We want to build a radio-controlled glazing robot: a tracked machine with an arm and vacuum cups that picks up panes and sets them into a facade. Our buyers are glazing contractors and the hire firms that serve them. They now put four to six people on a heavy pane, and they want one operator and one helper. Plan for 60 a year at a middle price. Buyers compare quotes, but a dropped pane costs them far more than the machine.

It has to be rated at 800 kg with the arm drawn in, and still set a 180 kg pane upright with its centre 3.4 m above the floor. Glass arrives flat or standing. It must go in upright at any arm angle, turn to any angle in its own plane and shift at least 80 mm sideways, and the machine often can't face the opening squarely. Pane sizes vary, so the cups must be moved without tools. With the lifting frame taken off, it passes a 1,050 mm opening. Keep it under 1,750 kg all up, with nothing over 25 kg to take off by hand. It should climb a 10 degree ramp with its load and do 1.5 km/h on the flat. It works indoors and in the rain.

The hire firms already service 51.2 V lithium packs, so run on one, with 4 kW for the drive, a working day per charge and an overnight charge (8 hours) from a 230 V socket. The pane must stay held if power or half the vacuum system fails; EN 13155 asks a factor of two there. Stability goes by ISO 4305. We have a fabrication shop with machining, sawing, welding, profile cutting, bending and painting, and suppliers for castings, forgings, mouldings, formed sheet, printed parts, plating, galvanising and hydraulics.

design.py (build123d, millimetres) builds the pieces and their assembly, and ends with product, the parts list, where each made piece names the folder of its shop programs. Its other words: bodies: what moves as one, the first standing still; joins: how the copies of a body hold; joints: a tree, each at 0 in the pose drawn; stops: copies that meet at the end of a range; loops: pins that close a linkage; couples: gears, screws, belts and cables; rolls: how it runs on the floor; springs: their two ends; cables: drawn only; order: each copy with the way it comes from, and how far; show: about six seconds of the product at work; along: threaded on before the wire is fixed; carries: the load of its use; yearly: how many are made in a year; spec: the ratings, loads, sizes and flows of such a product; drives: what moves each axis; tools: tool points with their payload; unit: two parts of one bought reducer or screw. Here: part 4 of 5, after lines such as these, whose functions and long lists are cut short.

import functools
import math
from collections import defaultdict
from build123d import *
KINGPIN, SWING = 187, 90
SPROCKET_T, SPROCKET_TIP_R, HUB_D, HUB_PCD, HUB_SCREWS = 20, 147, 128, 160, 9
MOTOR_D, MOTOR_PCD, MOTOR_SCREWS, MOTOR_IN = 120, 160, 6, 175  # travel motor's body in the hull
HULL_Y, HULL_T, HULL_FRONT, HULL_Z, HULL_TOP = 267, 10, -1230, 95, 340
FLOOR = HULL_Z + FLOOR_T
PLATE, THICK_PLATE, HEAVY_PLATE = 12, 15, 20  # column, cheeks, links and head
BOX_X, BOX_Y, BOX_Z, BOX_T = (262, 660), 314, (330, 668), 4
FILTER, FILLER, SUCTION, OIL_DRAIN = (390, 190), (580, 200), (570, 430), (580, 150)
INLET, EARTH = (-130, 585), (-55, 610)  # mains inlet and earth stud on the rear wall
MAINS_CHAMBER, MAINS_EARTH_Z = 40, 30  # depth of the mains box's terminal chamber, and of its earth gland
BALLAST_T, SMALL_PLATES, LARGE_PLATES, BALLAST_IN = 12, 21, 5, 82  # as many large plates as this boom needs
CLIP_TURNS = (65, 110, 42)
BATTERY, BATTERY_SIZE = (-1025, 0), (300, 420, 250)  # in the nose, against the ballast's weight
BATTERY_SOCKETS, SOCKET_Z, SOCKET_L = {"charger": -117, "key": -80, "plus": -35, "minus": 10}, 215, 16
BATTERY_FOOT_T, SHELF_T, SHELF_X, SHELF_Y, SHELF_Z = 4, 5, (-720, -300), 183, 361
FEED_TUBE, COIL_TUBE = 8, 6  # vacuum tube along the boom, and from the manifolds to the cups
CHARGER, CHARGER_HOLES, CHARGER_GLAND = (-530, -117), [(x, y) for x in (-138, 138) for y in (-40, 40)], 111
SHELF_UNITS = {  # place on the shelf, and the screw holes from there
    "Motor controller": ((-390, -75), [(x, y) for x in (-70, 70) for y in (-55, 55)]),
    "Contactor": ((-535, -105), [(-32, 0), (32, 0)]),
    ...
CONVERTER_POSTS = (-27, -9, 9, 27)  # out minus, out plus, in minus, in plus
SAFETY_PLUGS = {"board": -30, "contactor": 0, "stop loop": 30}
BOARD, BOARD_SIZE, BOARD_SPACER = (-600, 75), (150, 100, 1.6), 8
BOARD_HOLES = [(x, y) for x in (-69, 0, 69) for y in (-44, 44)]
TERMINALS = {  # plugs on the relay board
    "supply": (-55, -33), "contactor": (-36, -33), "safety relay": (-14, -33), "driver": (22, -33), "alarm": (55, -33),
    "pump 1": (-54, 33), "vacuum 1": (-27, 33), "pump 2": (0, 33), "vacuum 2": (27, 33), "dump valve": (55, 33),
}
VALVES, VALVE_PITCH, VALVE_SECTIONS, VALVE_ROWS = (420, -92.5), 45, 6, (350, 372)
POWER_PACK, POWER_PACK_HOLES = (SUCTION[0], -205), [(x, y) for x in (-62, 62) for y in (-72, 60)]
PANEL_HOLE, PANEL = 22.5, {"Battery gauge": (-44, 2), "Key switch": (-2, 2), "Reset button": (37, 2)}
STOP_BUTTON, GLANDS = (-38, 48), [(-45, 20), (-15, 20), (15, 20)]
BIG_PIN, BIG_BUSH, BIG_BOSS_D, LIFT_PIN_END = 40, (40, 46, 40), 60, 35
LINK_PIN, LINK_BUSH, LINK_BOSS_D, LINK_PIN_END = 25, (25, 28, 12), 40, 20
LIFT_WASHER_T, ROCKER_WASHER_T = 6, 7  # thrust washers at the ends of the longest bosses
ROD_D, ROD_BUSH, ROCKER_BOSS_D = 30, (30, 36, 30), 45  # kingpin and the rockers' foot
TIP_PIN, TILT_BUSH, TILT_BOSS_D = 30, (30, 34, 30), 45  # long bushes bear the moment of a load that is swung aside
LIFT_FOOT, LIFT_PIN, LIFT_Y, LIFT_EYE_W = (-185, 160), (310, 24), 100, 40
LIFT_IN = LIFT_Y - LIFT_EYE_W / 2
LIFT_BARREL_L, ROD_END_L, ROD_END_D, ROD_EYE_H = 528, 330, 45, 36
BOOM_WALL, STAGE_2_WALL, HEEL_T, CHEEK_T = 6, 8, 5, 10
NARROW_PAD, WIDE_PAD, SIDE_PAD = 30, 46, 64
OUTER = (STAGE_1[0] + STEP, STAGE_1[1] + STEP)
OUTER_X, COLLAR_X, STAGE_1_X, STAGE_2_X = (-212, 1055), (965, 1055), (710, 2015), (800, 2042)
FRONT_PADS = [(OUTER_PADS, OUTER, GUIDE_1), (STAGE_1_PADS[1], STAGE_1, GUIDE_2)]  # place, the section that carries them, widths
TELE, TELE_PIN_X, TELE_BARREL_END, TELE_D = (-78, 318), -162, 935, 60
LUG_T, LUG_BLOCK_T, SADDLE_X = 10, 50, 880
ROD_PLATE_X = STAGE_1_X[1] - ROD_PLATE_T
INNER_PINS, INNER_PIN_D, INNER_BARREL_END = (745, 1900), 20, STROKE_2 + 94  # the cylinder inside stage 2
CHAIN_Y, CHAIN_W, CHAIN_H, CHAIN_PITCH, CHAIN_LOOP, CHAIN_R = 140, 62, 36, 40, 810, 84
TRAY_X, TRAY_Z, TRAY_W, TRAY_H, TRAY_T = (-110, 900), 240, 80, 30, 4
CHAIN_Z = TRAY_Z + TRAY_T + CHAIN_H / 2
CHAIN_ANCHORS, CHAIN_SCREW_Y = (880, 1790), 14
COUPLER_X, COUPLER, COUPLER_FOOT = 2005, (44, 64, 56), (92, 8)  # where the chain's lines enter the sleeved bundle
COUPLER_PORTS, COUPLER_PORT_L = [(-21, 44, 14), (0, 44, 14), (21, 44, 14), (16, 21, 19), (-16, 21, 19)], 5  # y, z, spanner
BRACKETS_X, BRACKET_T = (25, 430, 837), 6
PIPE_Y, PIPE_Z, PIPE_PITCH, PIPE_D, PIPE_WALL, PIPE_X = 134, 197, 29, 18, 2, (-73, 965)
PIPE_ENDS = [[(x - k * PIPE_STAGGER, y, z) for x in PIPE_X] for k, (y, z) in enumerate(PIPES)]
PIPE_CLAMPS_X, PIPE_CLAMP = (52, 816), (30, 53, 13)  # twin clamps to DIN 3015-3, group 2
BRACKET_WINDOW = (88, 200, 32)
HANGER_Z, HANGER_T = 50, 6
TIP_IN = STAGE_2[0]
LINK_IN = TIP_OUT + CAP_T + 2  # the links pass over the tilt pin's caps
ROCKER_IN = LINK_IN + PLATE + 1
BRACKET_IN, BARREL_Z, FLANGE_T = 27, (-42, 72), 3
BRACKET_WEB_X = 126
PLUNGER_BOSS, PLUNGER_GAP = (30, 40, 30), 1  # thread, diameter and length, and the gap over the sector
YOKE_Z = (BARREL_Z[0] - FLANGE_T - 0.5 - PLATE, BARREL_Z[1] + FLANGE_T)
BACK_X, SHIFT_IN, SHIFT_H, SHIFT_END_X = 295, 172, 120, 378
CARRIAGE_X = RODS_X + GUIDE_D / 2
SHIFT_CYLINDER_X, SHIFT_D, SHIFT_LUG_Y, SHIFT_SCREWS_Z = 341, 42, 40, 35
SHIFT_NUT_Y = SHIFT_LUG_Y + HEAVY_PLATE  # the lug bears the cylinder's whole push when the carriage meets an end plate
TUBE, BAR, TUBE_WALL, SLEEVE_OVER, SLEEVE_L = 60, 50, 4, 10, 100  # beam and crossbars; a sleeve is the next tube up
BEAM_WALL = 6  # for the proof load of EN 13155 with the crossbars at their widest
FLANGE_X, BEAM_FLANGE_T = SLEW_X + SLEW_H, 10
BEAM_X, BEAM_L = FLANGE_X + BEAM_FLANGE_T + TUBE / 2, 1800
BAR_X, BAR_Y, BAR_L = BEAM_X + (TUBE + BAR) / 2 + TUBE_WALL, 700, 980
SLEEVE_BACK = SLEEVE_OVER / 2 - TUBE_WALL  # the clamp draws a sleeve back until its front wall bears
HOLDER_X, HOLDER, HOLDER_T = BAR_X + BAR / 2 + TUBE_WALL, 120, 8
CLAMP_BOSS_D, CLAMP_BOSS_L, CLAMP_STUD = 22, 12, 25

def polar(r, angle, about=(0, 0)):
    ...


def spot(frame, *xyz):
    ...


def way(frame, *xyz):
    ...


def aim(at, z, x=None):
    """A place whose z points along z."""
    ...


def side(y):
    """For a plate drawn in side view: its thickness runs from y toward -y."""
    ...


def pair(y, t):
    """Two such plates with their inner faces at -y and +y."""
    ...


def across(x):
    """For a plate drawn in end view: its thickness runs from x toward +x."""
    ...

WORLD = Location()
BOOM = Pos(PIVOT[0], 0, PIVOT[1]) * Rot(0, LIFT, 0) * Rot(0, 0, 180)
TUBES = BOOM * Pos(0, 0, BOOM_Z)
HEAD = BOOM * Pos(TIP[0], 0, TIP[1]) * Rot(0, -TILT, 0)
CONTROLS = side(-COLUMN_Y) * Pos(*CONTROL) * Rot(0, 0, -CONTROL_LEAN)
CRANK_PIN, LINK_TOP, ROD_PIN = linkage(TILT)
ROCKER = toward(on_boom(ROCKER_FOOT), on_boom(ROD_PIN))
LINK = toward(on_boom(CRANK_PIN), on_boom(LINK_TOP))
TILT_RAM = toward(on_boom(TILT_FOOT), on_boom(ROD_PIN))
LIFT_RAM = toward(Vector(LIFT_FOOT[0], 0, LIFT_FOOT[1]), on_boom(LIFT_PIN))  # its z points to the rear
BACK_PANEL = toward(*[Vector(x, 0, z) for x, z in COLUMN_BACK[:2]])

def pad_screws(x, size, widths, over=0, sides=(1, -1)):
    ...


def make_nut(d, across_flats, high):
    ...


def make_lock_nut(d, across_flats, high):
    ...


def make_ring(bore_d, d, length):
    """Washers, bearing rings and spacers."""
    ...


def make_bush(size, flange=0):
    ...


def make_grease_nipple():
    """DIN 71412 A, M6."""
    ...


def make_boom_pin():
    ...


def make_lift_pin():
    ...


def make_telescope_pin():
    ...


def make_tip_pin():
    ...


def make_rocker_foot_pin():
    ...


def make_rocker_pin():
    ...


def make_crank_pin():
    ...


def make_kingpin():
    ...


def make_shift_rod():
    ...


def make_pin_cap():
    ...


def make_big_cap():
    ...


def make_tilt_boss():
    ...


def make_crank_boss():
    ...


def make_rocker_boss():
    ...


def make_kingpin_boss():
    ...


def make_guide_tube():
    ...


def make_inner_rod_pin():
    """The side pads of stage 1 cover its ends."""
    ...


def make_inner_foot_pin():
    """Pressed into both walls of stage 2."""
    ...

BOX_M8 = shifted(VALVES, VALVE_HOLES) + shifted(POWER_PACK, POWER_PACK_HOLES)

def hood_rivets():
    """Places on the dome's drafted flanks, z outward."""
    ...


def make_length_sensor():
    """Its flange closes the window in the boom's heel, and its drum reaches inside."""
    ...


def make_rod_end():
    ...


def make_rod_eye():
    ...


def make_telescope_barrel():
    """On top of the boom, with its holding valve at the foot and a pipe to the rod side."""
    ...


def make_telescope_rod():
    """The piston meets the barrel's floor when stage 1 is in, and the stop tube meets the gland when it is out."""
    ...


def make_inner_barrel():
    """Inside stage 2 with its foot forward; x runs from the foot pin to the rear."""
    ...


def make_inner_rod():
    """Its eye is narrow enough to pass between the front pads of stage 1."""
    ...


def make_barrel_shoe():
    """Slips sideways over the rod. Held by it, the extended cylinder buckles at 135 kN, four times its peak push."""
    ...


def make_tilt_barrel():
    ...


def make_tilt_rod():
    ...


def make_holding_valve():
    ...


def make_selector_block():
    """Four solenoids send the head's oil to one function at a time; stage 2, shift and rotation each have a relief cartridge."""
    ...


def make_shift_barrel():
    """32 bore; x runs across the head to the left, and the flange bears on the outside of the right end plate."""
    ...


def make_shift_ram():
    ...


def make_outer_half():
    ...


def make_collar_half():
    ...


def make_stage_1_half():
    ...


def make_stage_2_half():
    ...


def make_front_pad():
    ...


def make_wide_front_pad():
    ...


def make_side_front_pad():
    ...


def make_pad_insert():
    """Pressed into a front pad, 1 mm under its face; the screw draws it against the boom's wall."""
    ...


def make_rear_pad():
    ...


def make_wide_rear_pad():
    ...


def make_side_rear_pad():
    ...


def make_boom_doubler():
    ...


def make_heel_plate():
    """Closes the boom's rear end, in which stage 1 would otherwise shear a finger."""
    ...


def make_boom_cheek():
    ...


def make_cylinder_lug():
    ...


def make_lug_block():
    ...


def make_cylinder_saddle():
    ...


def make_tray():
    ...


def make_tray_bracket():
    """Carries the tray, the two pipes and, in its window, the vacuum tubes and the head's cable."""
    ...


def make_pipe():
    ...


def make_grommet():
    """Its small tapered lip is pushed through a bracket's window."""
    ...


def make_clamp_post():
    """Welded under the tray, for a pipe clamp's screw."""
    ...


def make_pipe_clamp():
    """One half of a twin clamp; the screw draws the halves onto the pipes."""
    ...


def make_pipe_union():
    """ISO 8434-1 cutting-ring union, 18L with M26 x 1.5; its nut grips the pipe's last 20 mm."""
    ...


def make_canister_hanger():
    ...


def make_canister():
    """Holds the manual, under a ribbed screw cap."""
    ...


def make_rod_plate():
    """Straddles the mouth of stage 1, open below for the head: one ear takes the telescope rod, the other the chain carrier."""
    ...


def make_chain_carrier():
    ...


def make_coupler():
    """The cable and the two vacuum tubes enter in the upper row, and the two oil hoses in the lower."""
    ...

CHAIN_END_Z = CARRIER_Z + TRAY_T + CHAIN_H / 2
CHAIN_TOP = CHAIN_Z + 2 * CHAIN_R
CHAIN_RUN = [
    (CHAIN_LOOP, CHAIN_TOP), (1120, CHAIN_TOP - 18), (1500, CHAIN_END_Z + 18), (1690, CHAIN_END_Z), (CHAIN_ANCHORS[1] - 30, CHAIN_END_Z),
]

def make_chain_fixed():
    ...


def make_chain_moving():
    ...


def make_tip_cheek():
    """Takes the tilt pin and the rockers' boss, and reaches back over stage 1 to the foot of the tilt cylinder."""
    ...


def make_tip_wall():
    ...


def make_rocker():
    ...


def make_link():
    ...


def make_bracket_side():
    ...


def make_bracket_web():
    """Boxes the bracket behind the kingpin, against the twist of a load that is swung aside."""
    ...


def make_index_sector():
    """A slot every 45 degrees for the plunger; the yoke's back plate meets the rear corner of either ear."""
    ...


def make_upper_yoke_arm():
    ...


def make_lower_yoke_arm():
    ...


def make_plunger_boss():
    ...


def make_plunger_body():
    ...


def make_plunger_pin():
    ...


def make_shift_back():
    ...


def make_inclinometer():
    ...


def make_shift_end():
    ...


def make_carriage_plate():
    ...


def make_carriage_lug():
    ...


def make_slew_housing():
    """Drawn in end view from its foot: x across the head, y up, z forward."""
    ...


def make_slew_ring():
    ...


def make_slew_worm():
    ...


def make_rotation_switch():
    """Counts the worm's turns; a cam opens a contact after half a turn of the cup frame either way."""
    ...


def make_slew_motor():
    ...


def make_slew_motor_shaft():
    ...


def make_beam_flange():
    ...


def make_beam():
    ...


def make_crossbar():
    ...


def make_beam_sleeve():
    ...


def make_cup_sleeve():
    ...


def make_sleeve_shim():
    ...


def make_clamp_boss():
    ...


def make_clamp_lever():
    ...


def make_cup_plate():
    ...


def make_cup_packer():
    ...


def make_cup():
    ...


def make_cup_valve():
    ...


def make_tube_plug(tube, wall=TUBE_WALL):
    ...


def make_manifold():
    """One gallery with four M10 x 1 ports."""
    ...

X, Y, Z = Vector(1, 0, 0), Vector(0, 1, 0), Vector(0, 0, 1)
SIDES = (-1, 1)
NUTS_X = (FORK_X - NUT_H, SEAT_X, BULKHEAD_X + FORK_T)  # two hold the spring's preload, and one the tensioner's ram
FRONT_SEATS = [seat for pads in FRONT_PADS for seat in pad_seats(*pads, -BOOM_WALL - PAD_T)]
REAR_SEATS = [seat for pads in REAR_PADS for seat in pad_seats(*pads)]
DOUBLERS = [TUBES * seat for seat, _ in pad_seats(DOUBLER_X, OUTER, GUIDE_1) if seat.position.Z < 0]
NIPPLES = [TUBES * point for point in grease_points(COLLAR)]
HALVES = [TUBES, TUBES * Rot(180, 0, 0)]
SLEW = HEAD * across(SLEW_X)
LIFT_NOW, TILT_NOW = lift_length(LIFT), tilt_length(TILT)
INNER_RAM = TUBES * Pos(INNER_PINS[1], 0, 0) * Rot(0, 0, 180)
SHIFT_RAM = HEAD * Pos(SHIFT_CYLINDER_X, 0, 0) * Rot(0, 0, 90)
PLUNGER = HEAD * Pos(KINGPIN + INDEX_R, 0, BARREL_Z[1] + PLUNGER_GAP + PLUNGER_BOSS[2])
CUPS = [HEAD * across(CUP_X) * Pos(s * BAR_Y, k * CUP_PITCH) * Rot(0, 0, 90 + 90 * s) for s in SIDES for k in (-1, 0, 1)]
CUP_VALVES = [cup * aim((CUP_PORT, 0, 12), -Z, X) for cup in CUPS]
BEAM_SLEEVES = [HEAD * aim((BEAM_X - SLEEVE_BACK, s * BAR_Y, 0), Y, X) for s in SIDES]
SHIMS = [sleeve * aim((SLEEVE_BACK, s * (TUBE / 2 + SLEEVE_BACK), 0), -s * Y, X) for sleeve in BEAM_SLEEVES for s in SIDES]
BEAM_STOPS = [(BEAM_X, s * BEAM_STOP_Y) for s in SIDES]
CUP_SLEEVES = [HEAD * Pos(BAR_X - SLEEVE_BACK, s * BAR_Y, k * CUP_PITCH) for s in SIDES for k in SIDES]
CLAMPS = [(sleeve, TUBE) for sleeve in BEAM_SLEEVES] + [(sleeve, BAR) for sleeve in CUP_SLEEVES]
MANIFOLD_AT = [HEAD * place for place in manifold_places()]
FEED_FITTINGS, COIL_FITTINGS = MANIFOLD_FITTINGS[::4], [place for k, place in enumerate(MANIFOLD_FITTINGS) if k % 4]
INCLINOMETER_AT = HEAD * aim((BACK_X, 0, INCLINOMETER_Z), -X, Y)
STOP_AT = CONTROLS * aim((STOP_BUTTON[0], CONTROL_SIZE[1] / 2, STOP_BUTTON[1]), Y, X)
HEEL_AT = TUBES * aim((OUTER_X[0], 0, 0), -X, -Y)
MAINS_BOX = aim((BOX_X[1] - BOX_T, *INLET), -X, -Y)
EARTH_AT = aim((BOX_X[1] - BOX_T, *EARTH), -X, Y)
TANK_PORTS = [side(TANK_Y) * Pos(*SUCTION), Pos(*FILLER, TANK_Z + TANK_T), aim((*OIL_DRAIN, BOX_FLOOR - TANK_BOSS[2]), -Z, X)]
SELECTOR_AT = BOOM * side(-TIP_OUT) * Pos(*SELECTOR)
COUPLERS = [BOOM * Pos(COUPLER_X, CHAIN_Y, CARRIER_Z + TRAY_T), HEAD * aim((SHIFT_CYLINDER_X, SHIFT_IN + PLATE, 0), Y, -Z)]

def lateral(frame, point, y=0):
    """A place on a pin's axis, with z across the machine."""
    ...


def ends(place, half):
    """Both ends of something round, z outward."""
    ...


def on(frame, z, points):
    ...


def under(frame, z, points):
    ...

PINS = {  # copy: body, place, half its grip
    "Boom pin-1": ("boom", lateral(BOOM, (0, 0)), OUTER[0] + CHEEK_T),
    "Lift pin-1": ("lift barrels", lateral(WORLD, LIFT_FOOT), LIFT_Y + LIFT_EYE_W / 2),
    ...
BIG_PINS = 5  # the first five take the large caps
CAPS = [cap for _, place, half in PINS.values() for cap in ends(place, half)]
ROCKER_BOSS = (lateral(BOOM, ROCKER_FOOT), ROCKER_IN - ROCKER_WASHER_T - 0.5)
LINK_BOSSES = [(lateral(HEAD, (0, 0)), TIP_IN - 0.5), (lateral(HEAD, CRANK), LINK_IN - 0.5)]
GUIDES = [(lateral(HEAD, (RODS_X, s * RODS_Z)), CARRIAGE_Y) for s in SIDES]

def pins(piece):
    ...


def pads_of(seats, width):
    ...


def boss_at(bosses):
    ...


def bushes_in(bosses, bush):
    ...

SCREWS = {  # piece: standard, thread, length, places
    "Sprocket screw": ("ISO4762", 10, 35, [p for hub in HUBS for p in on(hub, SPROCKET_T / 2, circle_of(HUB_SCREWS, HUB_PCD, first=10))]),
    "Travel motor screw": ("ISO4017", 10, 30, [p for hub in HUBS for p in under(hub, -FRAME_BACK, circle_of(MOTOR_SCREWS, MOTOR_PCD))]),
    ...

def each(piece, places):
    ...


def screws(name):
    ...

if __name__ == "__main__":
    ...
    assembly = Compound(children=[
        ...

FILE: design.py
        *each(make_rod_end(), [LIFT_RAM * aim((LIFT_NOW - ROD_END_L, s * LIFT_Y, 0), X, Y) for s in SIDES]),  # Rod end
        *each(make_rod_eye(), [LIFT_RAM * Pos(LIFT_NOW, 0, 0) * place for place in pair(LIFT_IN, LIFT_EYE_W)]),  # Rod eye
        *each(make_boom_pin(), pins("Boom pin")),  # Boom pin
        *each(make_lift_pin(), pins("Lift pin")),  # Lift pin
        *each(make_telescope_pin(), pins("Telescope pin")),  # Telescope pin
        *each(make_tip_pin(), pins("Tip pin")),  # Tip pin
        *each(make_rocker_foot_pin(), pins("Rocker foot pin")),  # Rocker foot pin
        *each(make_rocker_pin(), pins("Rocker pin")),  # Rocker pin
        *each(make_crank_pin(), pins("Crank pin")),  # Crank pin
        *each(make_kingpin(), pins("Kingpin")),  # Kingpin
        *each(make_shift_rod(), pins("Shift rod")),  # Shift rod
        *each(make_big_cap(), CAPS[: 2 * BIG_PINS]),  # Big cap
        *each(make_pin_cap(), CAPS[2 * BIG_PINS :]),  # Pin cap
        *each(make_outer_half(), HALVES),  # Outer half
        *each(make_collar_half(), HALVES),  # Collar half
        HEEL_AT * make_heel_plate(),  # Heel plate-1
        HEEL_AT * Pos(0, 0, HEEL_T) * make_length_sensor(),  # Length sensor-1
        *each(make_boom_cheek(), [BOOM * place for place in pair(OUTER[0], CHEEK_T)]),  # Boom cheek
        *each(make_boom_doubler(), DOUBLERS),  # Boom doubler
        *each(make_grease_nipple(), NIPPLES),  # Grease nipple
        *each(make_cylinder_lug(), [BOOM * side(-OUTER[0] - LUG_BLOCK_T), BOOM * side(OUTER[0] + LUG_T)]),  # Cylinder lug
        BOOM * side(-OUTER[0]) * make_lug_block(),  # Lug block-1
        BOOM * across(SADDLE_X) * make_cylinder_saddle(),  # Cylinder saddle-1
        *each(make_tray_bracket(), [BOOM * across(x) for x in BRACKETS_X]),  # Tray bracket
        BOOM * make_tray(),  # Tray-1
        *each(make_pipe(), [BOOM * aim(rear, X, Y) for rear, _ in PIPE_ENDS]),  # Pipe
        *each(make_pipe_clamp(), [BOOM * Pos(x, PIPE_Y, PIPE_Z) * Rot(turn, 0, 0) for turn in (0, 180) for x in PIPE_CLAMPS_X]),  # Pipe clamp
        *each(make_clamp_post(), under(BOOM, TRAY_Z, [(x, PIPE_Y) for x in PIPE_CLAMPS_X])),  # Clamp post
        *each(make_grommet(), [BOOM * across(x) * Pos(*BRACKET_WINDOW[:2]) for x in BRACKETS_X]),  # Grommet
        *each(make_pipe_union(), [BOOM * aim(pipe[k], s * X, Z) for k, s in enumerate(SIDES) for pipe in PIPE_ENDS]),  # Pipe union
        BOOM * Pos(0, 0, HANGER_Z) * make_canister_hanger(),  # Canister hanger-1
        BOOM * make_canister(),  # Canister-1
        BOOM * Pos(0, *TELE) * make_telescope_barrel(),  # Telescope barrel-1
        BOOM * Pos(0, *TELE) * make_telescope_rod(),  # Telescope rod-1
        BOOM * aim((STAGE_1_X[1], *TELE), X, Y) * make_lock_nut(16, 24, 14.8),  # Telescope nut-1
        *each(make_stage_1_half(), HALVES),  # Stage 1 half
        BOOM * across(ROD_PLATE_X) * make_rod_plate(),  # Rod plate-1
        BOOM * make_chain_carrier(),  # Chain carrier-1
        BOOM * Pos(0, CHAIN_Y, 0) * make_chain_fixed(),  # Chain fixed end-1
        BOOM * Pos(0, CHAIN_Y, 0) * make_chain_moving(),  # Chain moving run-1
        *each(make_coupler(), COUPLERS),  # Coupler
        *each(make_nut(8, 13, 6.8), under(COUPLERS[0], -TRAY_T, [(s * SHIFT_SCREWS_Z, 0) for s in SIDES])),  # Coupler nut
        *each(make_stage_2_half(), HALVES),  # Stage 2 half
        *each(make_front_pad(), pads_of(FRONT_SEATS, NARROW_PAD)),  # Front pad
        *each(make_wide_front_pad(), pads_of(FRONT_SEATS, WIDE_PAD)),  # Wide front pad
        *each(make_side_front_pad(), pads_of(FRONT_SEATS, SIDE_PAD)),  # Side front pad
        *each(make_pad_insert(), [TUBES * p * Rot(180, 0, 0) for pads in FRONT_PADS for p in pad_screws(*pads, -BOOM_WALL)]),  # Pad insert
        *each(make_rear_pad(), pads_of(REAR_SEATS, NARROW_PAD)),  # Rear pad
        *each(make_wide_rear_pad(), pads_of(REAR_SEATS, WIDE_PAD)),  # Wide rear pad
        *each(make_side_rear_pad(), pads_of(REAR_SEATS, SIDE_PAD)),  # Side rear pad
        INNER_RAM * make_inner_barrel(),  # Inner barrel-1
        INNER_RAM * make_inner_rod(),  # Inner rod-1
        lateral(TUBES, (INNER_PINS[0], 0)) * make_inner_rod_pin(),  # Inner rod pin-1
        lateral(TUBES, (INNER_PINS[1], 0)) * make_inner_foot_pin(),  # Inner foot pin-1
        INNER_RAM * across(INNER_BARREL_END) * make_barrel_shoe(),  # Barrel shoe-1
        BOOM * across(STAGE_2_X[1]) * make_tip_wall(),  # Tip wall-1
        *each(make_tip_cheek(), [BOOM * place for place in pair(TIP_IN, HEAVY_PLATE)]),  # Tip cheek
        *each(make_rocker_boss(), boss_at([ROCKER_BOSS])),  # Rocker boss
        *each(make_bush(ROD_BUSH), bushes_in([ROCKER_BOSS], ROD_BUSH)),  # Rocker bush
        *each(make_ring(ROD_D + 0.2, ROCKER_BOSS_D, ROCKER_WASHER_T), ends(*ROCKER_BOSS)),  # Rocker washer
        *each(make_tilt_boss(), boss_at(LINK_BOSSES[:1])),  # Tilt boss
        *each(make_crank_boss(), boss_at(LINK_BOSSES[1:])),  # Crank boss
        *each(make_bush(TILT_BUSH), bushes_in(LINK_BOSSES[:1], TILT_BUSH)),  # Tilt bush
        *each(make_bush(LINK_BUSH), bushes_in([LINK_BOSSES[1], (lateral(BOOM, LINK_TOP), LINK_IN + PLATE)], LINK_BUSH)),  # Link bush
        SELECTOR_AT * make_selector_block(),  # Selector block-1
        TILT_RAM * make_tilt_barrel(),  # Tilt barrel-1
        TILT_RAM * Pos(TILT_NOW, 0, 0) * make_tilt_rod(),  # Tilt rod-1
        TILT_RAM * make_holding_valve(),  # Holding valve-1
        *each(make_rocker(), [ROCKER * place for place in pair(ROCKER_IN, THICK_PLATE)]),  # Rocker
        *each(make_link(), [LINK * place for place in pair(LINK_IN, PLATE)]),  # Link
        *each(make_bracket_side(), [HEAD * place for place in pair(BRACKET_IN, PLATE)]),  # Bracket side
        HEAD * across(BRACKET_WEB_X) * make_bracket_web(),  # Bracket web-1
        HEAD * Pos(KINGPIN, 0, BARREL_Z[0]) * make_kingpin_boss(),  # Kingpin boss-1
        *each(make_bush(ROD_BUSH, 46), [HEAD * aim((KINGPIN, 0, z), -s * Z, X) for s, z in zip(SIDES, BARREL_Z)]),  # Kingpin bush
        HEAD * Pos(KINGPIN, 0, BARREL_Z[1] - THICK_PLATE) * make_index_sector(),  # Index sector-1
        HEAD * Pos(KINGPIN, 0, YOKE_Z[0]) * make_lower_yoke_arm(),  # Lower yoke arm-1
        HEAD * Pos(KINGPIN, 0, YOKE_Z[1]) * make_upper_yoke_arm(),  # Upper yoke arm-1
        PLUNGER * Pos(0, 0, -PLUNGER_BOSS[2]) * make_plunger_boss(),  # Plunger boss-1
        PLUNGER * make_plunger_body(),  # Plunger body-1
        PLUNGER * make_plunger_pin(),  # Plunger pin-1
        HEAD * across(BACK_X) * make_shift_back(),  # Shift back-1
        INCLINOMETER_AT * make_inclinometer(),  # Inclinometer-1
        *each(make_shift_end(), [HEAD * place for place in pair(SHIFT_IN, PLATE)]),  # Shift end
        SHIFT_RAM * make_shift_barrel(),  # Shift barrel-1
        SHIFT_RAM * make_shift_ram(),  # Shift ram-1
        lateral(HEAD, (SHIFT_CYLINDER_X, 0), SHIFT_NUT_Y) * make_lock_nut(12, 18, 10.8),  # Shift nut-1
        HEAD * across(CARRIAGE_X) * make_carriage_plate(),  # Carriage plate-1
        *each(make_guide_tube(), boss_at(GUIDES)),  # Guide tube
        *each(make_bush(BIG_BUSH), bushes_in(GUIDES, BIG_BUSH)),  # Guide bush
        HEAD * side(SHIFT_NUT_Y) * make_carriage_lug(),  # Carriage lug-1
        SLEW * make_slew_housing(),  # Slew housing-1
        SLEW * make_slew_ring(),  # Slew ring-1
        SLEW * make_slew_worm(),  # Slew worm-1
        SLEW * make_rotation_switch(),  # Rotation switch-1
        SLEW * make_slew_motor(),  # Slew motor-1
        SLEW * make_slew_motor_shaft(),  # Slew motor shaft-1
        HEAD * across(FLANGE_X) * make_beam_flange(),  # Beam flange-1
        HEAD * Pos(BEAM_X, 0, 0) * make_beam(),  # Beam-1
        *each(make_lock_nut(8, 13, 6.8), under(HEAD, -TUBE / 2, BEAM_STOPS)),  # Beam stop nut
        *each(make_ring(9, 14, TUBE - 2 * BEAM_WALL), on(HEAD, BEAM_WALL - TUBE / 2, BEAM_STOPS)),  # Beam stop spacer
        *each(make_crossbar(), on(HEAD, 0, [(BAR_X, s * BAR_Y) for s in SIDES])),  # Crossbar
        *each(make_tube_plug(TUBE, BEAM_WALL), ends(lateral(HEAD, (BEAM_X, 0)), BEAM_L / 2)),  # Beam plug
        *each(make_tube_plug(BAR), [end for s in SIDES for end in ends(HEAD * Pos(BAR_X, s * BAR_Y, 0), BAR_L / 2)]),  # Crossbar plug
        *each(make_beam_sleeve(), BEAM_SLEEVES),  # Beam sleeve
        *each(make_sleeve_shim(), SHIMS),  # Sleeve shim
        *each(make_cup_sleeve(), CUP_SLEEVES),  # Cup sleeve
        *each(make_clamp_boss(), [sleeve * aim((-(tube + SLEEVE_OVER) / 2, 0, 0), -X, Y) for sleeve, tube in CLAMPS]),  # Clamp boss
        *each(make_clamp_lever(), [sleeve * aim((SLEEVE_BACK - tube / 2 - CLAMP_STUD, 0, 0), -X, -Z) for sleeve, tube in CLAMPS]),  # Clamp lever
        *each(make_cup_packer(), [cup * Pos(0, 0, -HOLDER_T - TUBE_WALL) for cup in CUPS[1::3]]),  # Cup packer
        *each(make_cup_plate(), [cup * Pos(0, 0, -HOLDER_T) for cup in CUPS]),  # Cup plate
        *each(make_cup(), CUPS),  # Cup
        *each(make_cup_valve(), CUP_VALVES),  # Cup valve
        *each(make_manifold(), MANIFOLD_AT),  # Manifold
        *screws("Sprocket screw"),  # Sprocket screw
        *screws("Travel motor screw"),  # Travel motor screw
        *screws("Inner roller screw"),  # Inner roller screw
        *screws("Outer roller screw"),  # Outer roller screw
        *screws("Idler screw"),  # Idler screw
        *screws("Cover screw"),  # Cover screw
        *screws("Hatch screw"),  # Hatch screw
        *screws("Frame screw"),  # Frame screw
        *screws("Battery screw"),  # Battery screw
        *screws("Shelf screw"),  # Shelf screw
        *screws("Vessel screw"),  # Vessel screw
        *screws("Floor unit screw"),  # Floor unit screw
        *screws("Shelf unit screw"),  # Shelf unit screw
        *screws("Board screw"),  # Board screw
        *screws("Power screw"),  # Power screw
        *screws("Filter screw"),  # Filter screw
        *screws("Inlet screw"),  # Inlet screw
        *screws("Control box screw"),  # Control box screw
        *screws("Receiver screw"),  # Receiver screw
        *screws("Sensor screw"),  # Sensor screw
        *screws("Length sensor screw"),  # Length sensor screw
        *screws("Hood screw"),  # Hood screw
        *screws("Cap screw"),  # Cap screw
        *screws("Outer pad screw"),  # Outer pad screw
        *screws("Front pad screw"),  # Front pad screw
        *screws("Rear pad screw"),  # Rear pad screw
        *screws("Shoe screw"),  # Shoe screw
        *screws("Gauge screw"),  # Gauge screw
        *screws("Inclinometer screw"),  # Inclinometer screw
        *screws("Canister screw"),  # Canister screw
        *screws("Pipe clamp screw"),  # Pipe clamp screw
        *screws("Chain screw"),  # Chain screw
        *screws("Coupler screw"),  # Coupler screw
        *screws("Selector screw"),  # Selector screw
        *screws("Holding valve screw"),  # Holding valve screw
        *screws("Shift cylinder screw"),  # Shift cylinder screw
        *screws("Gearbox screw"),  # Gearbox screw
        *screws("Slew motor screw"),  # Slew motor screw
        *screws("Beam screw"),  # Beam screw
        *screws("Beam stop screw"),  # Beam stop screw
        *screws("Cup screw"),  # Cup screw
        *screws("Manifold screw"),  # Manifold screw
    ])


# ================================================================ order of assembly
BODIES, JOINS = defaultdict(list, base=[]), []
AHEAD, LEFT, RAISED = way(BOOM, 1, 0, 0), -Y, way(BOOM, 0, 0, 1)
FRONT, TOP = way(HEAD, 1, 0, 0), way(HEAD, 0, 0, 1)
HANDS = ("left", "right")


def n(piece, count, batch=0):
    """The names of one batch of a piece's copies."""
    return [f"{piece}-{batch * count + k + 1}" for k in range(count)]


def put(body, copies, start=None, travel=0, **joins):
    """One step: the copies come from that way, belong to that body and are joined to the copies named."""
    copies = [copies] if isinstance(copies, str) else copies
    for copy, owner in zip(copies, [body] * len(copies) if isinstance(body, str) else body):
        BODIES[owner].append(copy)
        JOINS.extend([copy, other, kind] for kind, others in joins.items() for other in others)
    return {"put": copies, **({"from": start, "travel": travel} if travel else {})}


def flanks(body, piece, start, travel, batch=0, **joins):
    """Two copies, one from each side; the second comes from start."""
    return [put(body, copy, s * start, travel, **joins) for s, copy in zip(SIDES, n(piece, 2, batch))]


def drive_in(body, piece, count=None, batch=0, travel=None):
    """Screws go in along their axes; those that point the same way share a step."""
    _, _, length, places = SCREWS[piece]
    count, steps = count or len(places), defaultdict(list)
    for copy, place in zip(n(piece, count, batch), places[batch * count :]):
        steps[tuple(round(v, 6) for v in way(place, 0, 0, 1))].append(copy)
    return [put(body, copies, start, travel or length + 5) for start, copies in steps.items()]


def aside(name, steps, start, travel, before=None):
    """A group that is built on the bench and then brought in; before is a move that leads to where that travel starts."""
    way_in = {"path": [start * travel, before]} if before else {"from": start, "travel": travel}
    return [{"group": name, "steps": steps}, {"put": [f"@{name}"], **way_in}]


def pin_in(pin, s=1, further=40):
    body, place, half = PINS[pin]
    return put(body, pin, way(place, 0, 0, s), 2 * half + further)


def cap_on(pin, travel=25):
    k, (body, place, _) = list(PINS).index(pin), PINS[pin]
    piece, batch = ("Big cap", k) if k < BIG_PINS else ("Pin cap", k - BIG_PINS)
    return [*flanks(body, piece, way(place, 0, 0, 1), travel, batch), *drive_in(body, "Cap screw", 2, k, travel)]


def wheel(k, body, owner, shell, axle, tube, *more):
    """Roller or idler k. Each bearing is pressed in by its outer ring, and the axle slides through the inner rings."""
    bearings = [list(rings) for rings in zip(n("Bearing outer ring", 2, k), n("Bearing inner ring", 2, k))]
    JOINS.extend([outer, shell, "press"] for outer, _ in bearings)
    return [
        put(body, shell),
        *more,
        put([body, owner], bearings[0], -Y, 40),
        put(owner, axle, Y, 140),
        put(owner, tube, Y, 120),
        put([body, owner], bearings[1], Y, 40),
        *flanks(body, "Wheel seal", Y, 20, k, press=[shell]),
        *flanks(owner, "Axle spacer", Y, 20, k),
    ]


def track_unit(k):
    s, hand, one = SIDES[k], HANDS[k], lambda piece: f"{piece}-{k + 1}"
    out, fork, nuts, rails = s * Y, f"{hand} fork", n("Tension nut", len(NUTS_X), k), n("Fork rail", 4, k)
    inner, outer, top = one("Frame inner"), one("Frame outer"), one("Frame top")
    steps = [
        put("base", inner),
        put("base", n("Frame mount", 2, k), -out, 60, weld=[inner]),
        put("base", rails[2:] if s < 0 else rails[:2], out, 40, weld=[inner]),
        put("base", top, out, 140, weld=[inner]),
        put("base", one("Frame bulkhead"), out, 140, weld=[inner, top]),
        put("base", outer, out, 40, weld=[top, one("Frame bulkhead")]),
        put("base", rails[:2] if s < 0 else rails[2:], -X, 260, weld=[outer]),
        put("base", one("Track skid"), Z, 60, weld=[top]),
    ]
    idler = wheel(
        6 + k, f"{hand} idler", fork, one("Idler hub"), one("Idler axle"), one("Idler tube"),
        put(f"{hand} idler", one("Idler disc"), Y, 80, weld=[one("Idler hub")]),
    )
    steps += aside(f"{hand} tensioner", [
        put(fork, one("Fork bridge")),
        *flanks(fork, "Fork arm", Y, 30, k, weld=[one("Fork bridge")]),
        put("base", one("Tension rod"), X, 340),
        put("base", nuts[0], -X, 30),
        put("base", one("Track spring"), X, 320),
        put("base", one("Spring seat"), X, 300),
        put("base", nuts[1], X, 160),
        put("base", one("Track tensioner"), X, 40),
        *aside(f"{hand} idler", idler, -X, 200),
        *drive_in(fork, "Idler screw", 2, k),
    ], -X, 620)
    steps.append(put("base", nuts[2], X, 40))
    for r in range(3 * k, 3 * k + 3):
        parts = [f"{piece}-{r + 1}" for piece in ("Roller", "Roller axle", "Roller tube")]
        steps += aside(f"roller {r + 1}", wheel(r, f"roller {r + 1}", "base", *parts), -Z, 120)
    return [
        *steps,
        *drive_in("base", "Inner roller screw", 3, k),
        put(["base", f"{hand} sprocket"], [one("Travel motor"), one("Travel hub")], out, 300),
        *drive_in("base", "Travel motor screw", MOTOR_SCREWS, k),
        put(f"{hand} sprocket", one("Sprocket"), out, 100),
        *drive_in(f"{hand} sprocket", "Sprocket screw", HUB_SCREWS, k),
        put("base", f"{hand.title()} track cover-1", out, 60),
        *drive_in("base", "Cover screw", 4, k),
        put("base", n("Roller washer", 3, k), out, 20),
        *drive_in("base", "Outer roller screw", 3, k),
        put("base", one("Hatch"), out, 20),
        *drive_in("base", "Hatch screw", 2, k),
        {**put("base", one("Track")), "in_place": "wound"},
    ]

def hull():
    """MAG fillet welds throughout, oil-tight round the tank; the knobs' nuts and the earth stud are resistance welded."""
    columns, sides = n("Column side", 2), n("Hull side", 2)
    steps = [
        put("base", "Hull floor-1"),
        *aside("column", [
            put("base", columns[0]),
            put("base", ["Column front-1", "Column back-1"], Y, 120, weld=columns),
            put("base", columns[1], Y, 40),
            put("base", ["Pivot boss-1", "Lift boss-1", *n("Upper sleeve", 2)], Y, 200, weld=columns),
        ], Z, 400),
        *flanks("base", "Hull side", Y, 40, weld=["Hull floor-1"]),
        put("base", "Hull front-1", -X, 40, weld=["Hull floor-1", *sides]),
        put("base", n("Towing eye", 2), -X, 40, weld=["Hull front-1"]),
        put("base", "Lower sleeve-1", Y, 700, weld=sides),
    ]
    JOINS.extend([column, "Hull floor-1", "weld"] for column in columns)
    for k in (0, 1):
        steps.append(put("base", f"Hull rib-{k + 1}", Z, 300, weld=["Hull floor-1", columns[k], sides[k]]))
        steps.append(put("base", f"Deck-{k + 1}", SIDES[k] * Y, 300, weld=[columns[k], sides[k]]))
    JOINS.extend([["Rear box-1", other, "weld"] for other in sides] + [["Box front-1", other, "weld"] for other in columns])
    return [*steps, *aside("rear box", [
        put("base", "Rear box-1"),
        put("base", ["Box front-1", "Box back-1"], Z, 400, weld=["Rear box-1"]),
        put("base", "Tank wall-1", Z, 400, weld=["Rear box-1", "Box front-1", "Box back-1"]),
        put("base", "Tank top-1", Z, 150, weld=["Rear box-1", "Box front-1", "Box back-1", "Tank wall-1"]),
        *[
            put("base", boss, way(port, 0, 0, 1), 40, weld=[wall])
            for boss, port, wall in zip(n("Tank boss", 3), TANK_PORTS, ("Tank wall-1", "Tank top-1", "Rear box-1"))
        ],
        *flanks("base", "Knob nut", -Y, 20, weld=["Rear box-1"]),
        put("base", "Earth stud-1", -X, 20, weld=["Box back-1"]),
    ], X, 500), *flanks("base", "Boom bush", Y, 50, 0, press=["Pivot boss-1"]), *flanks("base", "Boom bush", Y, 50, 1, press=["Lift boss-1"])]


def plant():
    """Vacuum, battery, electrics, hydraulics and controls."""
    steps = []
    for k in (0, 1):
        tube = f"Vessel tube-{k + 1}"
        bosses = [put("base", boss, s * X, 20, weld=[end]) for s, boss, end in zip(SIDES, n("Vessel boss", 2, k), n("Vessel end", 2, k))]
        steps += aside(
            f"vessel {k + 1}",
            [
                put("base", tube), *flanks("base", "Vessel end", X, 40, k, weld=[tube]), *bosses, put("base", f"Push fitting-{k + 1}", -X, 20),
                put("base", f"Vacuum valve-{k + 1}", X, 20),
            ],
            Z, 300,
        )
    return [
        *steps,
        *drive_in("base", "Vessel screw", travel=300),
        put("base", [*n("Vacuum pump", 2), "Charger-1", "Battery-1"], Z, 300),
        *drive_in("base", "Floor unit screw", travel=300),
        *drive_in("base", "Battery screw", travel=300),
        put("base", "Shelf-1", Z, 300),
        *drive_in("base", "Shelf screw"),
        put("base", [*[f"{unit}-1" for unit in SHELF_UNITS], *n("Board spacer", len(BOARD_HOLES))], Z, 100),
        *drive_in("base", "Shelf unit screw", travel=100),
        put("base", "Relay board-1", Z, 100),
        *drive_in("base", "Board screw"),
        put("base", "Suction strainer-1", -Y, 110),
        put("base", ["Valve bank-1", "Power pack-1", "Return filter-1", "Filler cap-1"], Z, 400),
        *drive_in("base", "Power screw", travel=400),
        put("base", n("Power nut", len(BOX_M8)), -Z, 16),
        *drive_in("base", "Filter screw"),
        put("base", "Drain plug-1", -Z, 20),
        put("base", "Earth nut-1", -X, 20),
        put("base", "Mains box-1", Z, 200),
        put("base", "Mains inlet-1", X, 40),
        *drive_in("base", "Inlet screw"),
        put("base", ["Control box-1", "Draw-wire sensor-1"], -Y, 100),
        *drive_in("base", "Control box screw"),
        *drive_in("base", "Sensor screw"),
        put("base", "Stop button-1", way(STOP_AT, 0, 0, 1), 40),
        put("base", "Panel nut-4", way(STOP_AT, 0, 0, -1), 35),
        put("base", n("Gland", len(GLANDS)), way(CONTROLS, 0, -1, 0), 20),
        put("base", n("Gland nut", len(GLANDS)), way(CONTROLS, 0, 1, 0), 10),
        *aside("control panel", [
            put("base", "Control lid-1"),
            put("base", [*[f"{device}-1" for device in PANEL], *n("Panel lamp", 2)], -Y, 40),
            put("base", n("Panel nut", 3) + n("Lamp nut", 2), Y, 40),
        ], -Y, 60),
        put("base", n("Lid screw", 4), -Y, 20),
        put("base", "Receiver-1", Y, 100),
        *drive_in("base", "Receiver screw", travel=65),
        put("base", ["Beacon-1", *n("Vacuum gauge", 2)], way(BACK_PANEL, 0, 0, 1), 45),
        put("base", "Panel nut-5", way(BACK_PANEL, 0, 0, -1), 30),
        *drive_in("base", "Gauge screw"),
    ]


def pad_copies(end, batch):
    """The six pads at one end of stage 1 (batch 0) or stage 2, in the order of their seats."""
    return [n(f"Wide {end} pad", 4) + n(f"Side {end} pad", 2), n(f"{end.title()} pad", 4) + n(f"Wide {end} pad", 2, 2)][batch]


def rear_pads(body, batch, travel):
    return [put(body, pad_copies("rear", batch), -AHEAD, travel), *drive_in(body, "Rear pad screw", 12, batch, 25)]


def front_pads(body, batch, screw):
    """Each takes its two inserts on the bench and slides in at the section's mouth."""
    steps = []
    for k, pad in enumerate(pad_copies("front", batch), 6 * batch):
        out = way(TUBES * FRONT_SEATS[k][0], 0, 0, 1)
        steps += aside(f"pad {k + 1}", [put(body, pad), put(body, n("Pad insert", 2, k), out, 10, press=[pad])], AHEAD, 200, out * 300)
    return [*steps, *drive_in(body, screw, travel=25)]


def halves(body, piece):
    """A boom section, seam welded along both ridges."""
    return [put(body, f"{piece}-1"), put(body, f"{piece}-2", -LEFT, 80, weld=[f"{piece}-1"])]


def boom():
    tips, cheeks, outers, brackets = n("Tip cheek", 2), n("Boom cheek", 2), n("Outer half", 2), n("Tray bracket", 3)
    stage_2 = [
        *halves("stage 2", "Stage 2 half"),
        put("stage 2", "Tip wall-1", AHEAD, 40, weld=n("Stage 2 half", 2)),
        put("stage 2", tips[0], -LEFT, 40, weld=["Tip wall-1", "Stage 2 half-2"]),
        put("stage 2", tips[1], LEFT, 40, weld=["Tip wall-1", "Stage 2 half-1"]),
        put("stage 2", "Rocker boss-1", LEFT, 180, weld=tips),
        *flanks("stage 2", "Rocker bush", LEFT, 40, press=["Rocker boss-1"]),
        *aside("inner cylinder", [
            put(["stage 2", "stage 1"], ["Inner barrel-1", "Inner rod-1"]),
            put("stage 2", "Barrel shoe-1", LEFT, 70),
            *drive_in("stage 2", "Shoe screw"),
        ], -AHEAD, 1200),
        put("stage 2", "Inner foot pin-1", -LEFT, 100, press=n("Stage 2 half", 2)),
    ]
    stage_1 = [
        *halves("stage 1", "Stage 1 half"),
        put("stage 1", "Rod plate-1", AHEAD, 50, weld=n("Stage 1 half", 2)),
        put("stage 1", "Chain carrier-1", RAISED, 60, weld=["Rod plate-1"]),
        *front_pads("stage 1", 1, "Front pad screw"),
        *aside("stage 2", stage_2, AHEAD, 1350),
        *rear_pads("stage 2", 1, 200),
        put("stage 1", "Inner rod pin-1", -LEFT, 120),
        *rear_pads("stage 1", 0, 120),
    ]
    return [
        *halves("boom", "Outer half"),
        put("boom", "Collar half-1", LEFT, 80, weld=outers[:1]),
        put("boom", "Collar half-2", -LEFT, 80, weld=[outers[1], "Collar half-1"]),
        put("boom", "Heel plate-1", -AHEAD, 20, weld=outers),
        *[put("boom", f"Boom doubler-{k + 1}", way(place, 0, 0, 1), 20, weld=[outers[k]]) for k, place in enumerate(DOUBLERS)],
        put("boom", cheeks[0], -LEFT, 40, weld=outers[1:]),
        put("boom", cheeks[1], LEFT, 40, weld=outers[:1]),
        put("boom", "Lift boss-2", LEFT, 200, weld=cheeks),
        put("boom", "Canister hanger-1", -RAISED, 120, weld=cheeks),
        put("boom", ["Lug block-1", "Cylinder saddle-1"], -LEFT, 120, weld=outers[1:]),
        put("boom", "Cylinder lug-1", -LEFT, 40, weld=["Lug block-1"]),
        put("boom", ["Cylinder lug-2", *brackets], LEFT, 120, weld=outers[:1]),
        put("boom", "Tray-1", RAISED, 120, weld=brackets),
        put("boom", n("Clamp post", 2), -RAISED, 120, weld=["Tray-1"]),
        *flanks("boom", "Boom bush", LEFT, 50, 2, press=["Lift boss-2"]),
        put("boom", n("Grommet", 3), AHEAD, 14),
        put("boom", n("Pipe clamp", 2), -RAISED, 120, clamp=n("Pipe", 2)),
        put("boom", n("Pipe", 2), AHEAD, 1200),
        put("boom", n("Pipe clamp", 2, 1), -RAISED, 120, clamp=n("Pipe", 2)),
        *drive_in("boom", "Pipe clamp screw"),
        put("boom", "Canister-1", -RAISED, 120),
        *drive_in("boom", "Canister screw"),
        *aside("stage 1", stage_1, AHEAD, 400),
        *front_pads("boom", 0, "Outer pad screw"),
        *[put("boom", f"Grease nipple-{k}", way(place, 0, 0, 1), 10) for k, place in enumerate(NIPPLES, 1)],
        # Each union's nut closes a cutting ring on the pipe
        *[
            put("boom", f"Pipe union-{2 * end + k + 1}", s * AHEAD, 40, crimp=[f"Pipe-{k + 1}"])
            for end, s in enumerate(SIDES) for k in (end, 1 - end)
        ],
        put("boom", "Length sensor-1", -AHEAD, 50),
        *drive_in("boom", "Length sensor screw"),
        put(["boom", "stage 1"], ["Telescope barrel-1", "Telescope rod-1"], -AHEAD, 2300),
        pin_in("Telescope pin-1"),
        *cap_on("Telescope pin-1"),
        put("stage 1", "Telescope nut-1", AHEAD, 25),
        put(["boom", "stage 1"], ["Chain fixed end-1", "Chain moving run-1"], RAISED, 250),
        *drive_in("boom", "Chain screw", 2, 0),
        *drive_in("stage 1", "Chain screw", 2, 1),
        put("stage 1", "Coupler-1", RAISED, 80),
        *drive_in("stage 1", "Coupler screw", 2, 0),
        put("stage 1", n("Coupler nut", 2), -RAISED, 15),
        put("stage 2", "Selector block-1", -LEFT, 100),
        *drive_in("stage 2", "Selector screw"),
    ]


def lift_cylinders():
    steps, along = [pin_in("Lift pin-1", further=HULL_Y), pin_in("Lift pin-2")], way(LIFT_RAM, 1, 0, 0)
    steps += [*flanks("base", "Lift washer", Y, HULL_Y), *flanks("boom", "Lift washer", LEFT, 80, 1)]
    for k, s in enumerate(SIDES):
        end = f"Rod end-{k + 1}"
        steps += aside(f"lift cylinder {k + 1}", [
            put("lift rods", end),
            put("lift rods", f"Rod eye-{k + 1}", along, 40, weld=[end]),
            put(["lift barrels", "lift rods"], [f"Lift barrel-{k + 1}", f"Lift rod-{k + 1}"], -along, 60),
        ], s * LEFT, 110, -X * 100 + Z * 600)
    return [*steps, *cap_on("Lift pin-1", HULL_Y), *cap_on("Lift pin-2")]


def tilt_linkage():
    sides, rocker_pins = n("Bracket side", 2), ["Rocker foot pin-1", *n("Rocker pin", 2)]
    bracket = [
        put("bracket", "Kingpin boss-1"),
        *flanks("bracket", "Bracket side", LEFT, 40, weld=["Kingpin boss-1"]),
        put("bracket", "Bracket web-1", TOP, 140, weld=sides),
        put("bracket", ["Tilt boss-1", "Crank boss-1"], LEFT, 140, weld=sides),
        put("bracket", "Index sector-1", TOP, 40, weld=["Kingpin boss-1", *sides]),
        *flanks("bracket", "Tilt bush", LEFT, 40, press=["Tilt boss-1"]),
        *flanks("bracket", "Link bush", LEFT, 30, press=["Crank boss-1"]),
        *flanks("bracket", "Kingpin bush", TOP, 50, press=["Kingpin boss-1"]),
    ]
    steps = [*aside("bracket", bracket, FRONT, 200), pin_in("Tip pin-1"), *cap_on("Tip pin-1"), pin_in("Crank pin-1")]
    for k, s in enumerate(SIDES):
        link = f"Link-{k + 1}"
        steps += aside(f"link {k + 1}", [put("links", link), put("links", f"Link bush-{3 + k}", LEFT, 20, press=[link])], s * LEFT, 16)
    return [
        *steps,
        *cap_on("Crank pin-1"),
        put(["tilt barrel", "tilt rod"], ["Tilt barrel-1", "Tilt rod-1"], RAISED, 150),
        pin_in("Tip pin-2", -1),
        *cap_on("Tip pin-2"),
        put("tilt barrel", "Holding valve-1", way(TILT_RAM, 0, 0, 1), 60),
        *drive_in("tilt barrel", "Holding valve screw"),
        *[pin_in(pin, -1) for pin in rocker_pins],
        *flanks("stage 2", "Rocker washer", LEFT, 30),
        *flanks("rockers", "Rocker", LEFT, 20),
        *[step for pin in rocker_pins for step in cap_on(pin)],
    ]


def head():
    guides = n("Guide tube", 2)
    carriage = [
        put("carriage", "Carriage plate-1"),
        put("carriage", [*guides, "Carriage lug-1"], -FRONT, 80, weld=["Carriage plate-1"]),
        *[step for k, guide in enumerate(guides) for step in flanks("carriage", "Guide bush", LEFT, 50, k, press=[guide])],
        put(["carriage", "carriage", "cup frame", "worm"], ["Slew housing-1", "Rotation switch-1", "Slew ring-1", "Slew worm-1"], FRONT, 80),
        *drive_in("carriage", "Gearbox screw"),
        put(["carriage", "worm"], ["Slew motor-1", "Slew motor shaft-1"], LEFT, 60),
        *drive_in("carriage", "Slew motor screw"),
    ]
    JOINS.append(["Slew motor shaft-1", "Slew worm-1", "press"])
    yoke = [
        put("yoke", "Shift back-1"),
        put("yoke", ["Lower yoke arm-1", "Upper yoke arm-1"], -FRONT, 60, weld=["Shift back-1"]),
        put("yoke", "Plunger boss-1", TOP, 40, weld=["Upper yoke arm-1"]),
        *flanks("yoke", "Shift end", LEFT, 40, weld=["Shift back-1"]),
        *aside("carriage", carriage, FRONT, 120),
        *[step for pin in n("Shift rod", 2) for step in (pin_in(pin, -1), *cap_on(pin))],
        put(["yoke", "carriage"], ["Shift barrel-1", "Shift ram-1"], -LEFT, 280),
        *drive_in("yoke", "Shift cylinder screw"),
        put("carriage", "Shift nut-1", LEFT, 30),
        put("yoke", "Coupler-2", LEFT, 40),
        *drive_in("yoke", "Coupler screw", 2, 1),
        put("yoke", "Inclinometer-1", -FRONT, 60),
        *drive_in("yoke", "Inclinometer screw"),
    ]
    return [
        *aside("yoke", yoke, FRONT, 200), pin_in("Kingpin-1"), *cap_on("Kingpin-1"),
        put(["yoke", "plunger"], ["Plunger body-1", "Plunger pin-1"], TOP, 60),
    ]


def cup_frame():
    body = "cup frame"

    def with_boss(sleeve, k):
        return [put(body, sleeve), put(body, f"Clamp boss-{k}", -FRONT, 30, weld=[sleeve])]

    def cup(k):
        return [put(body, f"Cup-{k}", FRONT, 60), *drive_in(body, "Cup screw", 4, k - 1), put(body, f"Cup valve-{k}", -FRONT, 15)]

    steps = [
        *aside("beam", [put(body, "Beam-1"), put(body, "Beam flange-1", -FRONT, 40, weld=["Beam-1"])], FRONT, 100),
        *drive_in(body, "Beam screw"),
    ]
    for k, s in enumerate(SIDES):
        bar, packer, first = f"Crossbar-{k + 1}", f"Cup packer-{k + 1}", 3 * k + 1
        crossbar = [
            *with_boss(f"Beam sleeve-{k + 1}", k + 1),
            put(body, bar, FRONT, 80, weld=[f"Beam sleeve-{k + 1}"]),
            put(body, packer, FRONT, 40, weld=[bar]),
            put(body, f"Cup plate-{first + 1}", FRONT, 40, weld=[packer]),
            put(body, n("Sleeve shim", 2, k), LEFT, 110, glue=[f"Beam sleeve-{k + 1}"]),
            *cup(first + 1),
        ]
        for up, holder, number in ((-1, 2 * k + 1, first), (1, 2 * k + 2, first + 2)):
            sleeve = f"Cup sleeve-{holder}"
            crossbar += aside(
                f"holder {holder}", [*with_boss(sleeve, holder + 2), put(body, f"Cup plate-{number}", FRONT, 40, weld=[sleeve]), *cup(number)],
                up * TOP, 320,
            )
        crossbar += flanks(body, "Crossbar plug", TOP, 30, k, press=[bar])
        steps += aside(f"crossbar {k + 1}", crossbar, s * LEFT, 400)
    steps += [
        put(body, n("Clamp lever", 6), -FRONT, 30),
        *flanks(body, "Beam stop spacer", LEFT, 70),
        *drive_in(body, "Beam stop screw"),
        put(body, n("Beam stop nut", 2), -TOP, 20),
        *flanks(body, "Beam plug", LEFT, 30, press=["Beam-1"]),
        put(body, n("Manifold", 2), FRONT, 60),
        *drive_in(body, "Manifold screw"),
    ]
    fittings = zip(n("Push fitting", 2, 1) + n("Coil fitting", 6), FEED_FITTINGS + COIL_FITTINGS)
    return steps + [put(body, fitting, way(place, 0, 0, 1), 15) for fitting, place in fittings]


def ballast_and_covers():
    rivets = [put("base", f"Hood rivet-{k}", way(place, 0, 0, 1), 12, snap=["Hood-1"]) for k, place in enumerate(hood_rivets(), 1)]
    steps = [
        *aside("hood", [put("base", "Hood-1"), *rivets], -X * 0.6 + Z * 0.8, 500),
        put("base", n("Hood washer", 4), Z, 20), *drive_in("base", "Hood screw"),
        put("base", "Lid-1", Z, 120), put("base", n("Ballast pin", 3), Y, 950),
    ]
    for k, s in enumerate(SIDES):
        steps += [put("base", plate, s * Y, 420, rests=[f"Deck-{k + 1}"]) for plate in n("Small ballast", SMALL_PLATES, k)]
        steps += [put("base", plate, s * Y, 420) for plate in n("Large ballast", LARGE_PLATES, k)]
        steps += [put("base", n("Ballast washer", 3, k), s * Y, 40), put("base", f"Star knob-{k + 1}", s * Y, 30)]
        for clip, pin, turn in zip(n("R-clip", 3, k), n("Ballast pin", 3), CLIP_TURNS):
            x, z = polar(1, turn)
            steps.append(put("base", clip, (x, 0, z), 70, clamp=[pin]))
    return steps


ORDER = [
    *hull(),
    *aside("boom", boom(), RAISED, 200),
    pin_in("Boom pin-1"),
    *cap_on("Boom pin-1"),
    *lift_cylinders(),
    *[
        step
        for k in (0, 1) for step in (*aside(f"{HANDS[k]} track unit", track_unit(k), SIDES[k] * Y, 200), *drive_in("base", "Frame screw", 8, k))
    ],
    *plant(),
    *tilt_linkage(),
    *head(),
    *cup_frame(),
    *ballast_and_covers(),
]

# ================================================================ cables, hoses and vacuum tubes
RUBBER, RED, TUBE_BLUE = "black rubber", "#c81e32 plastic", "#1e6fd6 plastic"
LIVE, NEUTRAL, EARTHED = "brown plastic", "blue plastic", "green-yellow plastic"
COIL_R, COIL_PITCH = 20, 54
BOARD_TOP = SHELF_Z + BOARD_SPACER + BOARD_SIZE[2]
PORTS_X, LOW_RUN = VALVES[0] - 66, 300  # lines pass the lift cylinders at this height
COLUMN_RUN = [(12, 540), (26, 700), (48, 890), (100, 1075)]
HEEL = [(30, 66), (-60, 54), (-140, 0), (-222, 20), (-246, 135), (-190, 197)]


def at(body, frame, *points):
    return [(body, spot(frame, *point)) for point in points]


def hull_at(*points):
    return at("base", WORLD, *points)


def cable(d, finish, *stretches, bend=200):
    """A line through corners, each rounded as widely as its legs allow."""
    corners = [corner for stretch in stretches for corner in stretch]
    legs = [b[1] - a[1] for a, b in zip(corners, corners[1:])]
    turns = [0, *[math.tan(math.radians(u.get_angle(v)) / 2) + 1e-6 for u, v in zip(legs, legs[1:])], 0]
    room = [leg.length / (a + b or 1) for leg, a, b in zip(legs, turns, turns[1:])]
    through = [[*corners[0], legs[0].normalized()]]
    for k, (body, point) in enumerate(corners[1:-1], 1):
        reach = turns[k] * min(bend, room[k - 1], room[k])
        for s, leg in ((-1, legs[k - 1]), (1, legs[k])):
            end = point + leg.normalized() * s * reach
            if min((end - through[-1][1]).length, (end - corners[-1][1]).length) > d:
                through.append([body, end, leg.normalized()])
    return {"d": d, "finish": finish, "through": [*through, [*corners[-1], legs[-1].normalized()]]}


def coil(finish, fitting, valve, start, end, lead=()):
    """A coiled tube from a manifold fitting to a cup's valve, wound between two points of the head; a straight lead may come first."""
    frame, length = HEAD * aim(start, Vector(end) - Vector(start)), math.dist(start, end)
    count = 4 * round(length / COIL_PITCH)
    turns = [
        (
            spot(frame, *polar(COIL_R, 90 * k), length * k / count),
            way(frame, *polar(2 * math.pi * COIL_R, 90 * k + 90), COIL_PITCH).normalized(),
        )
        for k in range(count + 1)
    ]
    straight = [(spot(HEAD, *point), (spot(HEAD, *lead[1]) - spot(HEAD, *lead[0])).normalized()) for point in lead]
    points = [(spot(fitting, 0, 0, 18), way(fitting, 0, 0, 1)), *straight, *turns, (spot(valve, 0, 0, 46), way(valve, 0, 0, -1))]
    return {"d": COIL_TUBE, "finish": finish, "through": [["cup frame", *point] for point in points]}


def bridge(d, finish, a, b, top):
    """An arch between two upright terminals."""
    return cable(d, finish, hull_at(a, (*a[:2], top), (*b[:2], top), b))


def unit(name, x, y, z):
    place = SHELF_UNITS[name][0]
    return place[0] + x, place[1] + y, SHELF_Z + z


def plug(name, z=BOARD_TOP):
    return BOARD[0] + TERMINALS[name][0], BOARD[1] + TERMINALS[name][1], z


def safety_plug(name, z=SHELF_Z + 90):
    return unit("Safety relay", SAFETY_PLUGS[name], 0, z - SHELF_Z)


def battery_socket(name, out=0, z=FLOOR + SOCKET_Z):
    return BATTERY[0] + BATTERY_SIZE[0] / 2 + SOCKET_L + out, BATTERY_SOCKETS[name], z


def driver_port(k):
    """The valve driver's four rear plugs, and the point behind each where its cable turns."""
    return [unit("Valve driver", x, 24 * k - 36, 30) for x in (62, 110)]


def driver_top(k, z):
    """The four plugs on the valve driver's top, each reached from above."""
    return [unit("Valve driver", 20, 24 * k - 36, high) for high in (z - SHELF_Z, 49)]


def up_the_column(y, ahead=0):
    return hull_at(*[(x - ahead, y, z) for x, z in COLUMN_RUN])


def round_the_heel(y, end_y, end_z, wider=0):
    share = (0, 0, 0.45, 0.8, 1, 1)
    points = [(x - wider * (k > 2), y + (end_y - y) * f, z - wider * (k in (2, 3))) for k, ((x, z), f) in enumerate(zip(HEEL, share))]
    return at("boom", BOOM, *points[:-1], (*points[-1][:2], end_z))


def through_the_chain(lane, port):
    """Along the drag chain, and from its end across to one of the coupler's ports."""
    y, back, face = CHAIN_Y + lane, CHAIN_LOOP - CHAIN_R, -COUPLER[0] / 2 - COUPLER_PORT_L
    return [
        *at("boom", BOOM, (1035, y, CHAIN_Z), (CHAIN_ANCHORS[0], y, CHAIN_Z)),
        *at("stage 1", BOOM, (back, y, CHAIN_Z), (back, y, CHAIN_TOP), *[(x, y, z) for x, z in CHAIN_RUN[:-1]], (1840, y, CHAIN_END_Z)),
        *at("stage 1", COUPLERS[0], *[(x, *COUPLER_PORTS[port][:2]) for x in (face - 45, face)]),
    ]


def to_the_head(finish, start, y, window, port):
    """An 8 mm line from the hull to the coupler on stage 1, by the windows of the tray brackets."""
    wy, wz = BRACKET_WINDOW[0] + window[0], BRACKET_WINDOW[1] + window[1]
    along = at("boom", BOOM, (BRACKETS_X[0], wy, wz), (BRACKETS_X[-1], wy, wz), (1035, wy, wz))
    return cable(
        FEED_TUBE, finish, start, hull_at((-70, y, 410)), up_the_column(y, 14), round_the_heel(-y, wy, wz, 16), along,
        through_the_chain(9 * port - 20, port),
    )


def power_cables():
    fuse, contactor = [unit("Main fuse", x, 0, 36) for x in (-24, 24)], [unit("Contactor", x, 0, 62) for x in (-13, 13)]
    plus, minus = [unit("Motor controller", -42, y, 62) for y in (-30, 0)]
    charger_out, charger_in = [(CHARGER[0] + s * CHARGER_GLAND, CHARGER[1], FLOOR + 74) for s in SIDES]
    converter, small_fuse = [unit("Converter", 34, y, 46) for y in CONVERTER_POSTS], [unit("Converter fuse", x, 0, 36) for x in (-24, 24)]
    mains, earth = spot(MAINS_BOX, 0, 10, 76), spot(MAINS_BOX, -55, 0, MAINS_EARTH_Z)
    motor = (POWER_PACK[0], POWER_PACK[1] - 25, SUCTION[1] + 96)
    cables = [
        cable(12, RED, hull_at(battery_socket("plus"), battery_socket("plus", 50), battery_socket("plus", 50, 445), (*fuse[0][:2], 445), fuse[0])),
        bridge(12, RED, fuse[1], contactor[0], 475),
        bridge(12, RED, contactor[1], plus, 470),
        cable(12, RUBBER, hull_at(
            battery_socket("minus"), battery_socket("minus", 50), battery_socket("minus", 50, 500), (minus[0], BATTERY_SOCKETS["minus"], 500),
            (*minus[:2], 500), minus,
        )),
        bridge(5, RED, fuse[1], small_fuse[1], 430),
        bridge(5, RED, small_fuse[0], converter[3], 428),
        bridge(5, RUBBER, minus, converter[2], 520),
        bridge(5, RED, converter[1], plug("supply"), 470),
        bridge(5, RUBBER, converter[0], plug("supply"), 485),
        cable(8, RUBBER, hull_at(charger_out, (*charger_out[:2], FLOOR + SOCKET_Z), battery_socket("charger"))),
        cable(9, RUBBER, hull_at(
            mains, (320, mains.Y, mains.Z), (320, -92, 480), (320, -92, 361), (230, -92, 361), (150, -245, LOW_RUN - 24),
            (-230, -245, LOW_RUN - 24), (-290, CHARGER[1], LOW_RUN - 24), (*charger_in[:2], LOW_RUN - 24), charger_in,
        )),
        *[
            cable(3, finish, at("base", MAINS_BOX, (*pin, -BOX_T), (*pin, MAINS_CHAMBER)))
            for finish, pin in ((LIVE, (5, 7)), (NEUTRAL, (5, -7)), (EARTHED, (-2, 0)))
        ],
        cable(
            3, EARTHED, at("base", MAINS_BOX, (-8, 0, -BOX_T), (-8, 0, MAINS_EARTH_Z)), hull_at(earth + Y * 20, (earth.X, *EARTH)),
            at("base", EARTH_AT, (0, 0, 12)), bend=10,
        ),
    ]
    for k, y in enumerate((-45, -20, 5)):
        post, lane, z = unit("Motor controller", 42, y, 62), -222 + 14 * k, 348 + 13 * k
        cables.append(cable(
            10, "#e2711d plastic",
            hull_at(
                post, (*post[:2], 465), (-268, post[1], 465), (-268, post[1], LOW_RUN + 20 - 14 * k), (-268, lane, LOW_RUN + 20 - 14 * k),
                (60, lane, LOW_RUN + 20 - 14 * k), (190, -240, z), (330 - 14 * k, -240, z), (330 - 14 * k, -240, 570 + 14 * k),
                (motor[0] + 18 * (k - 1), motor[1], 570 + 14 * k), (motor[0] + 18 * (k - 1), *motor[1:]),
            ),
            bend=34,
        ))
    return cables
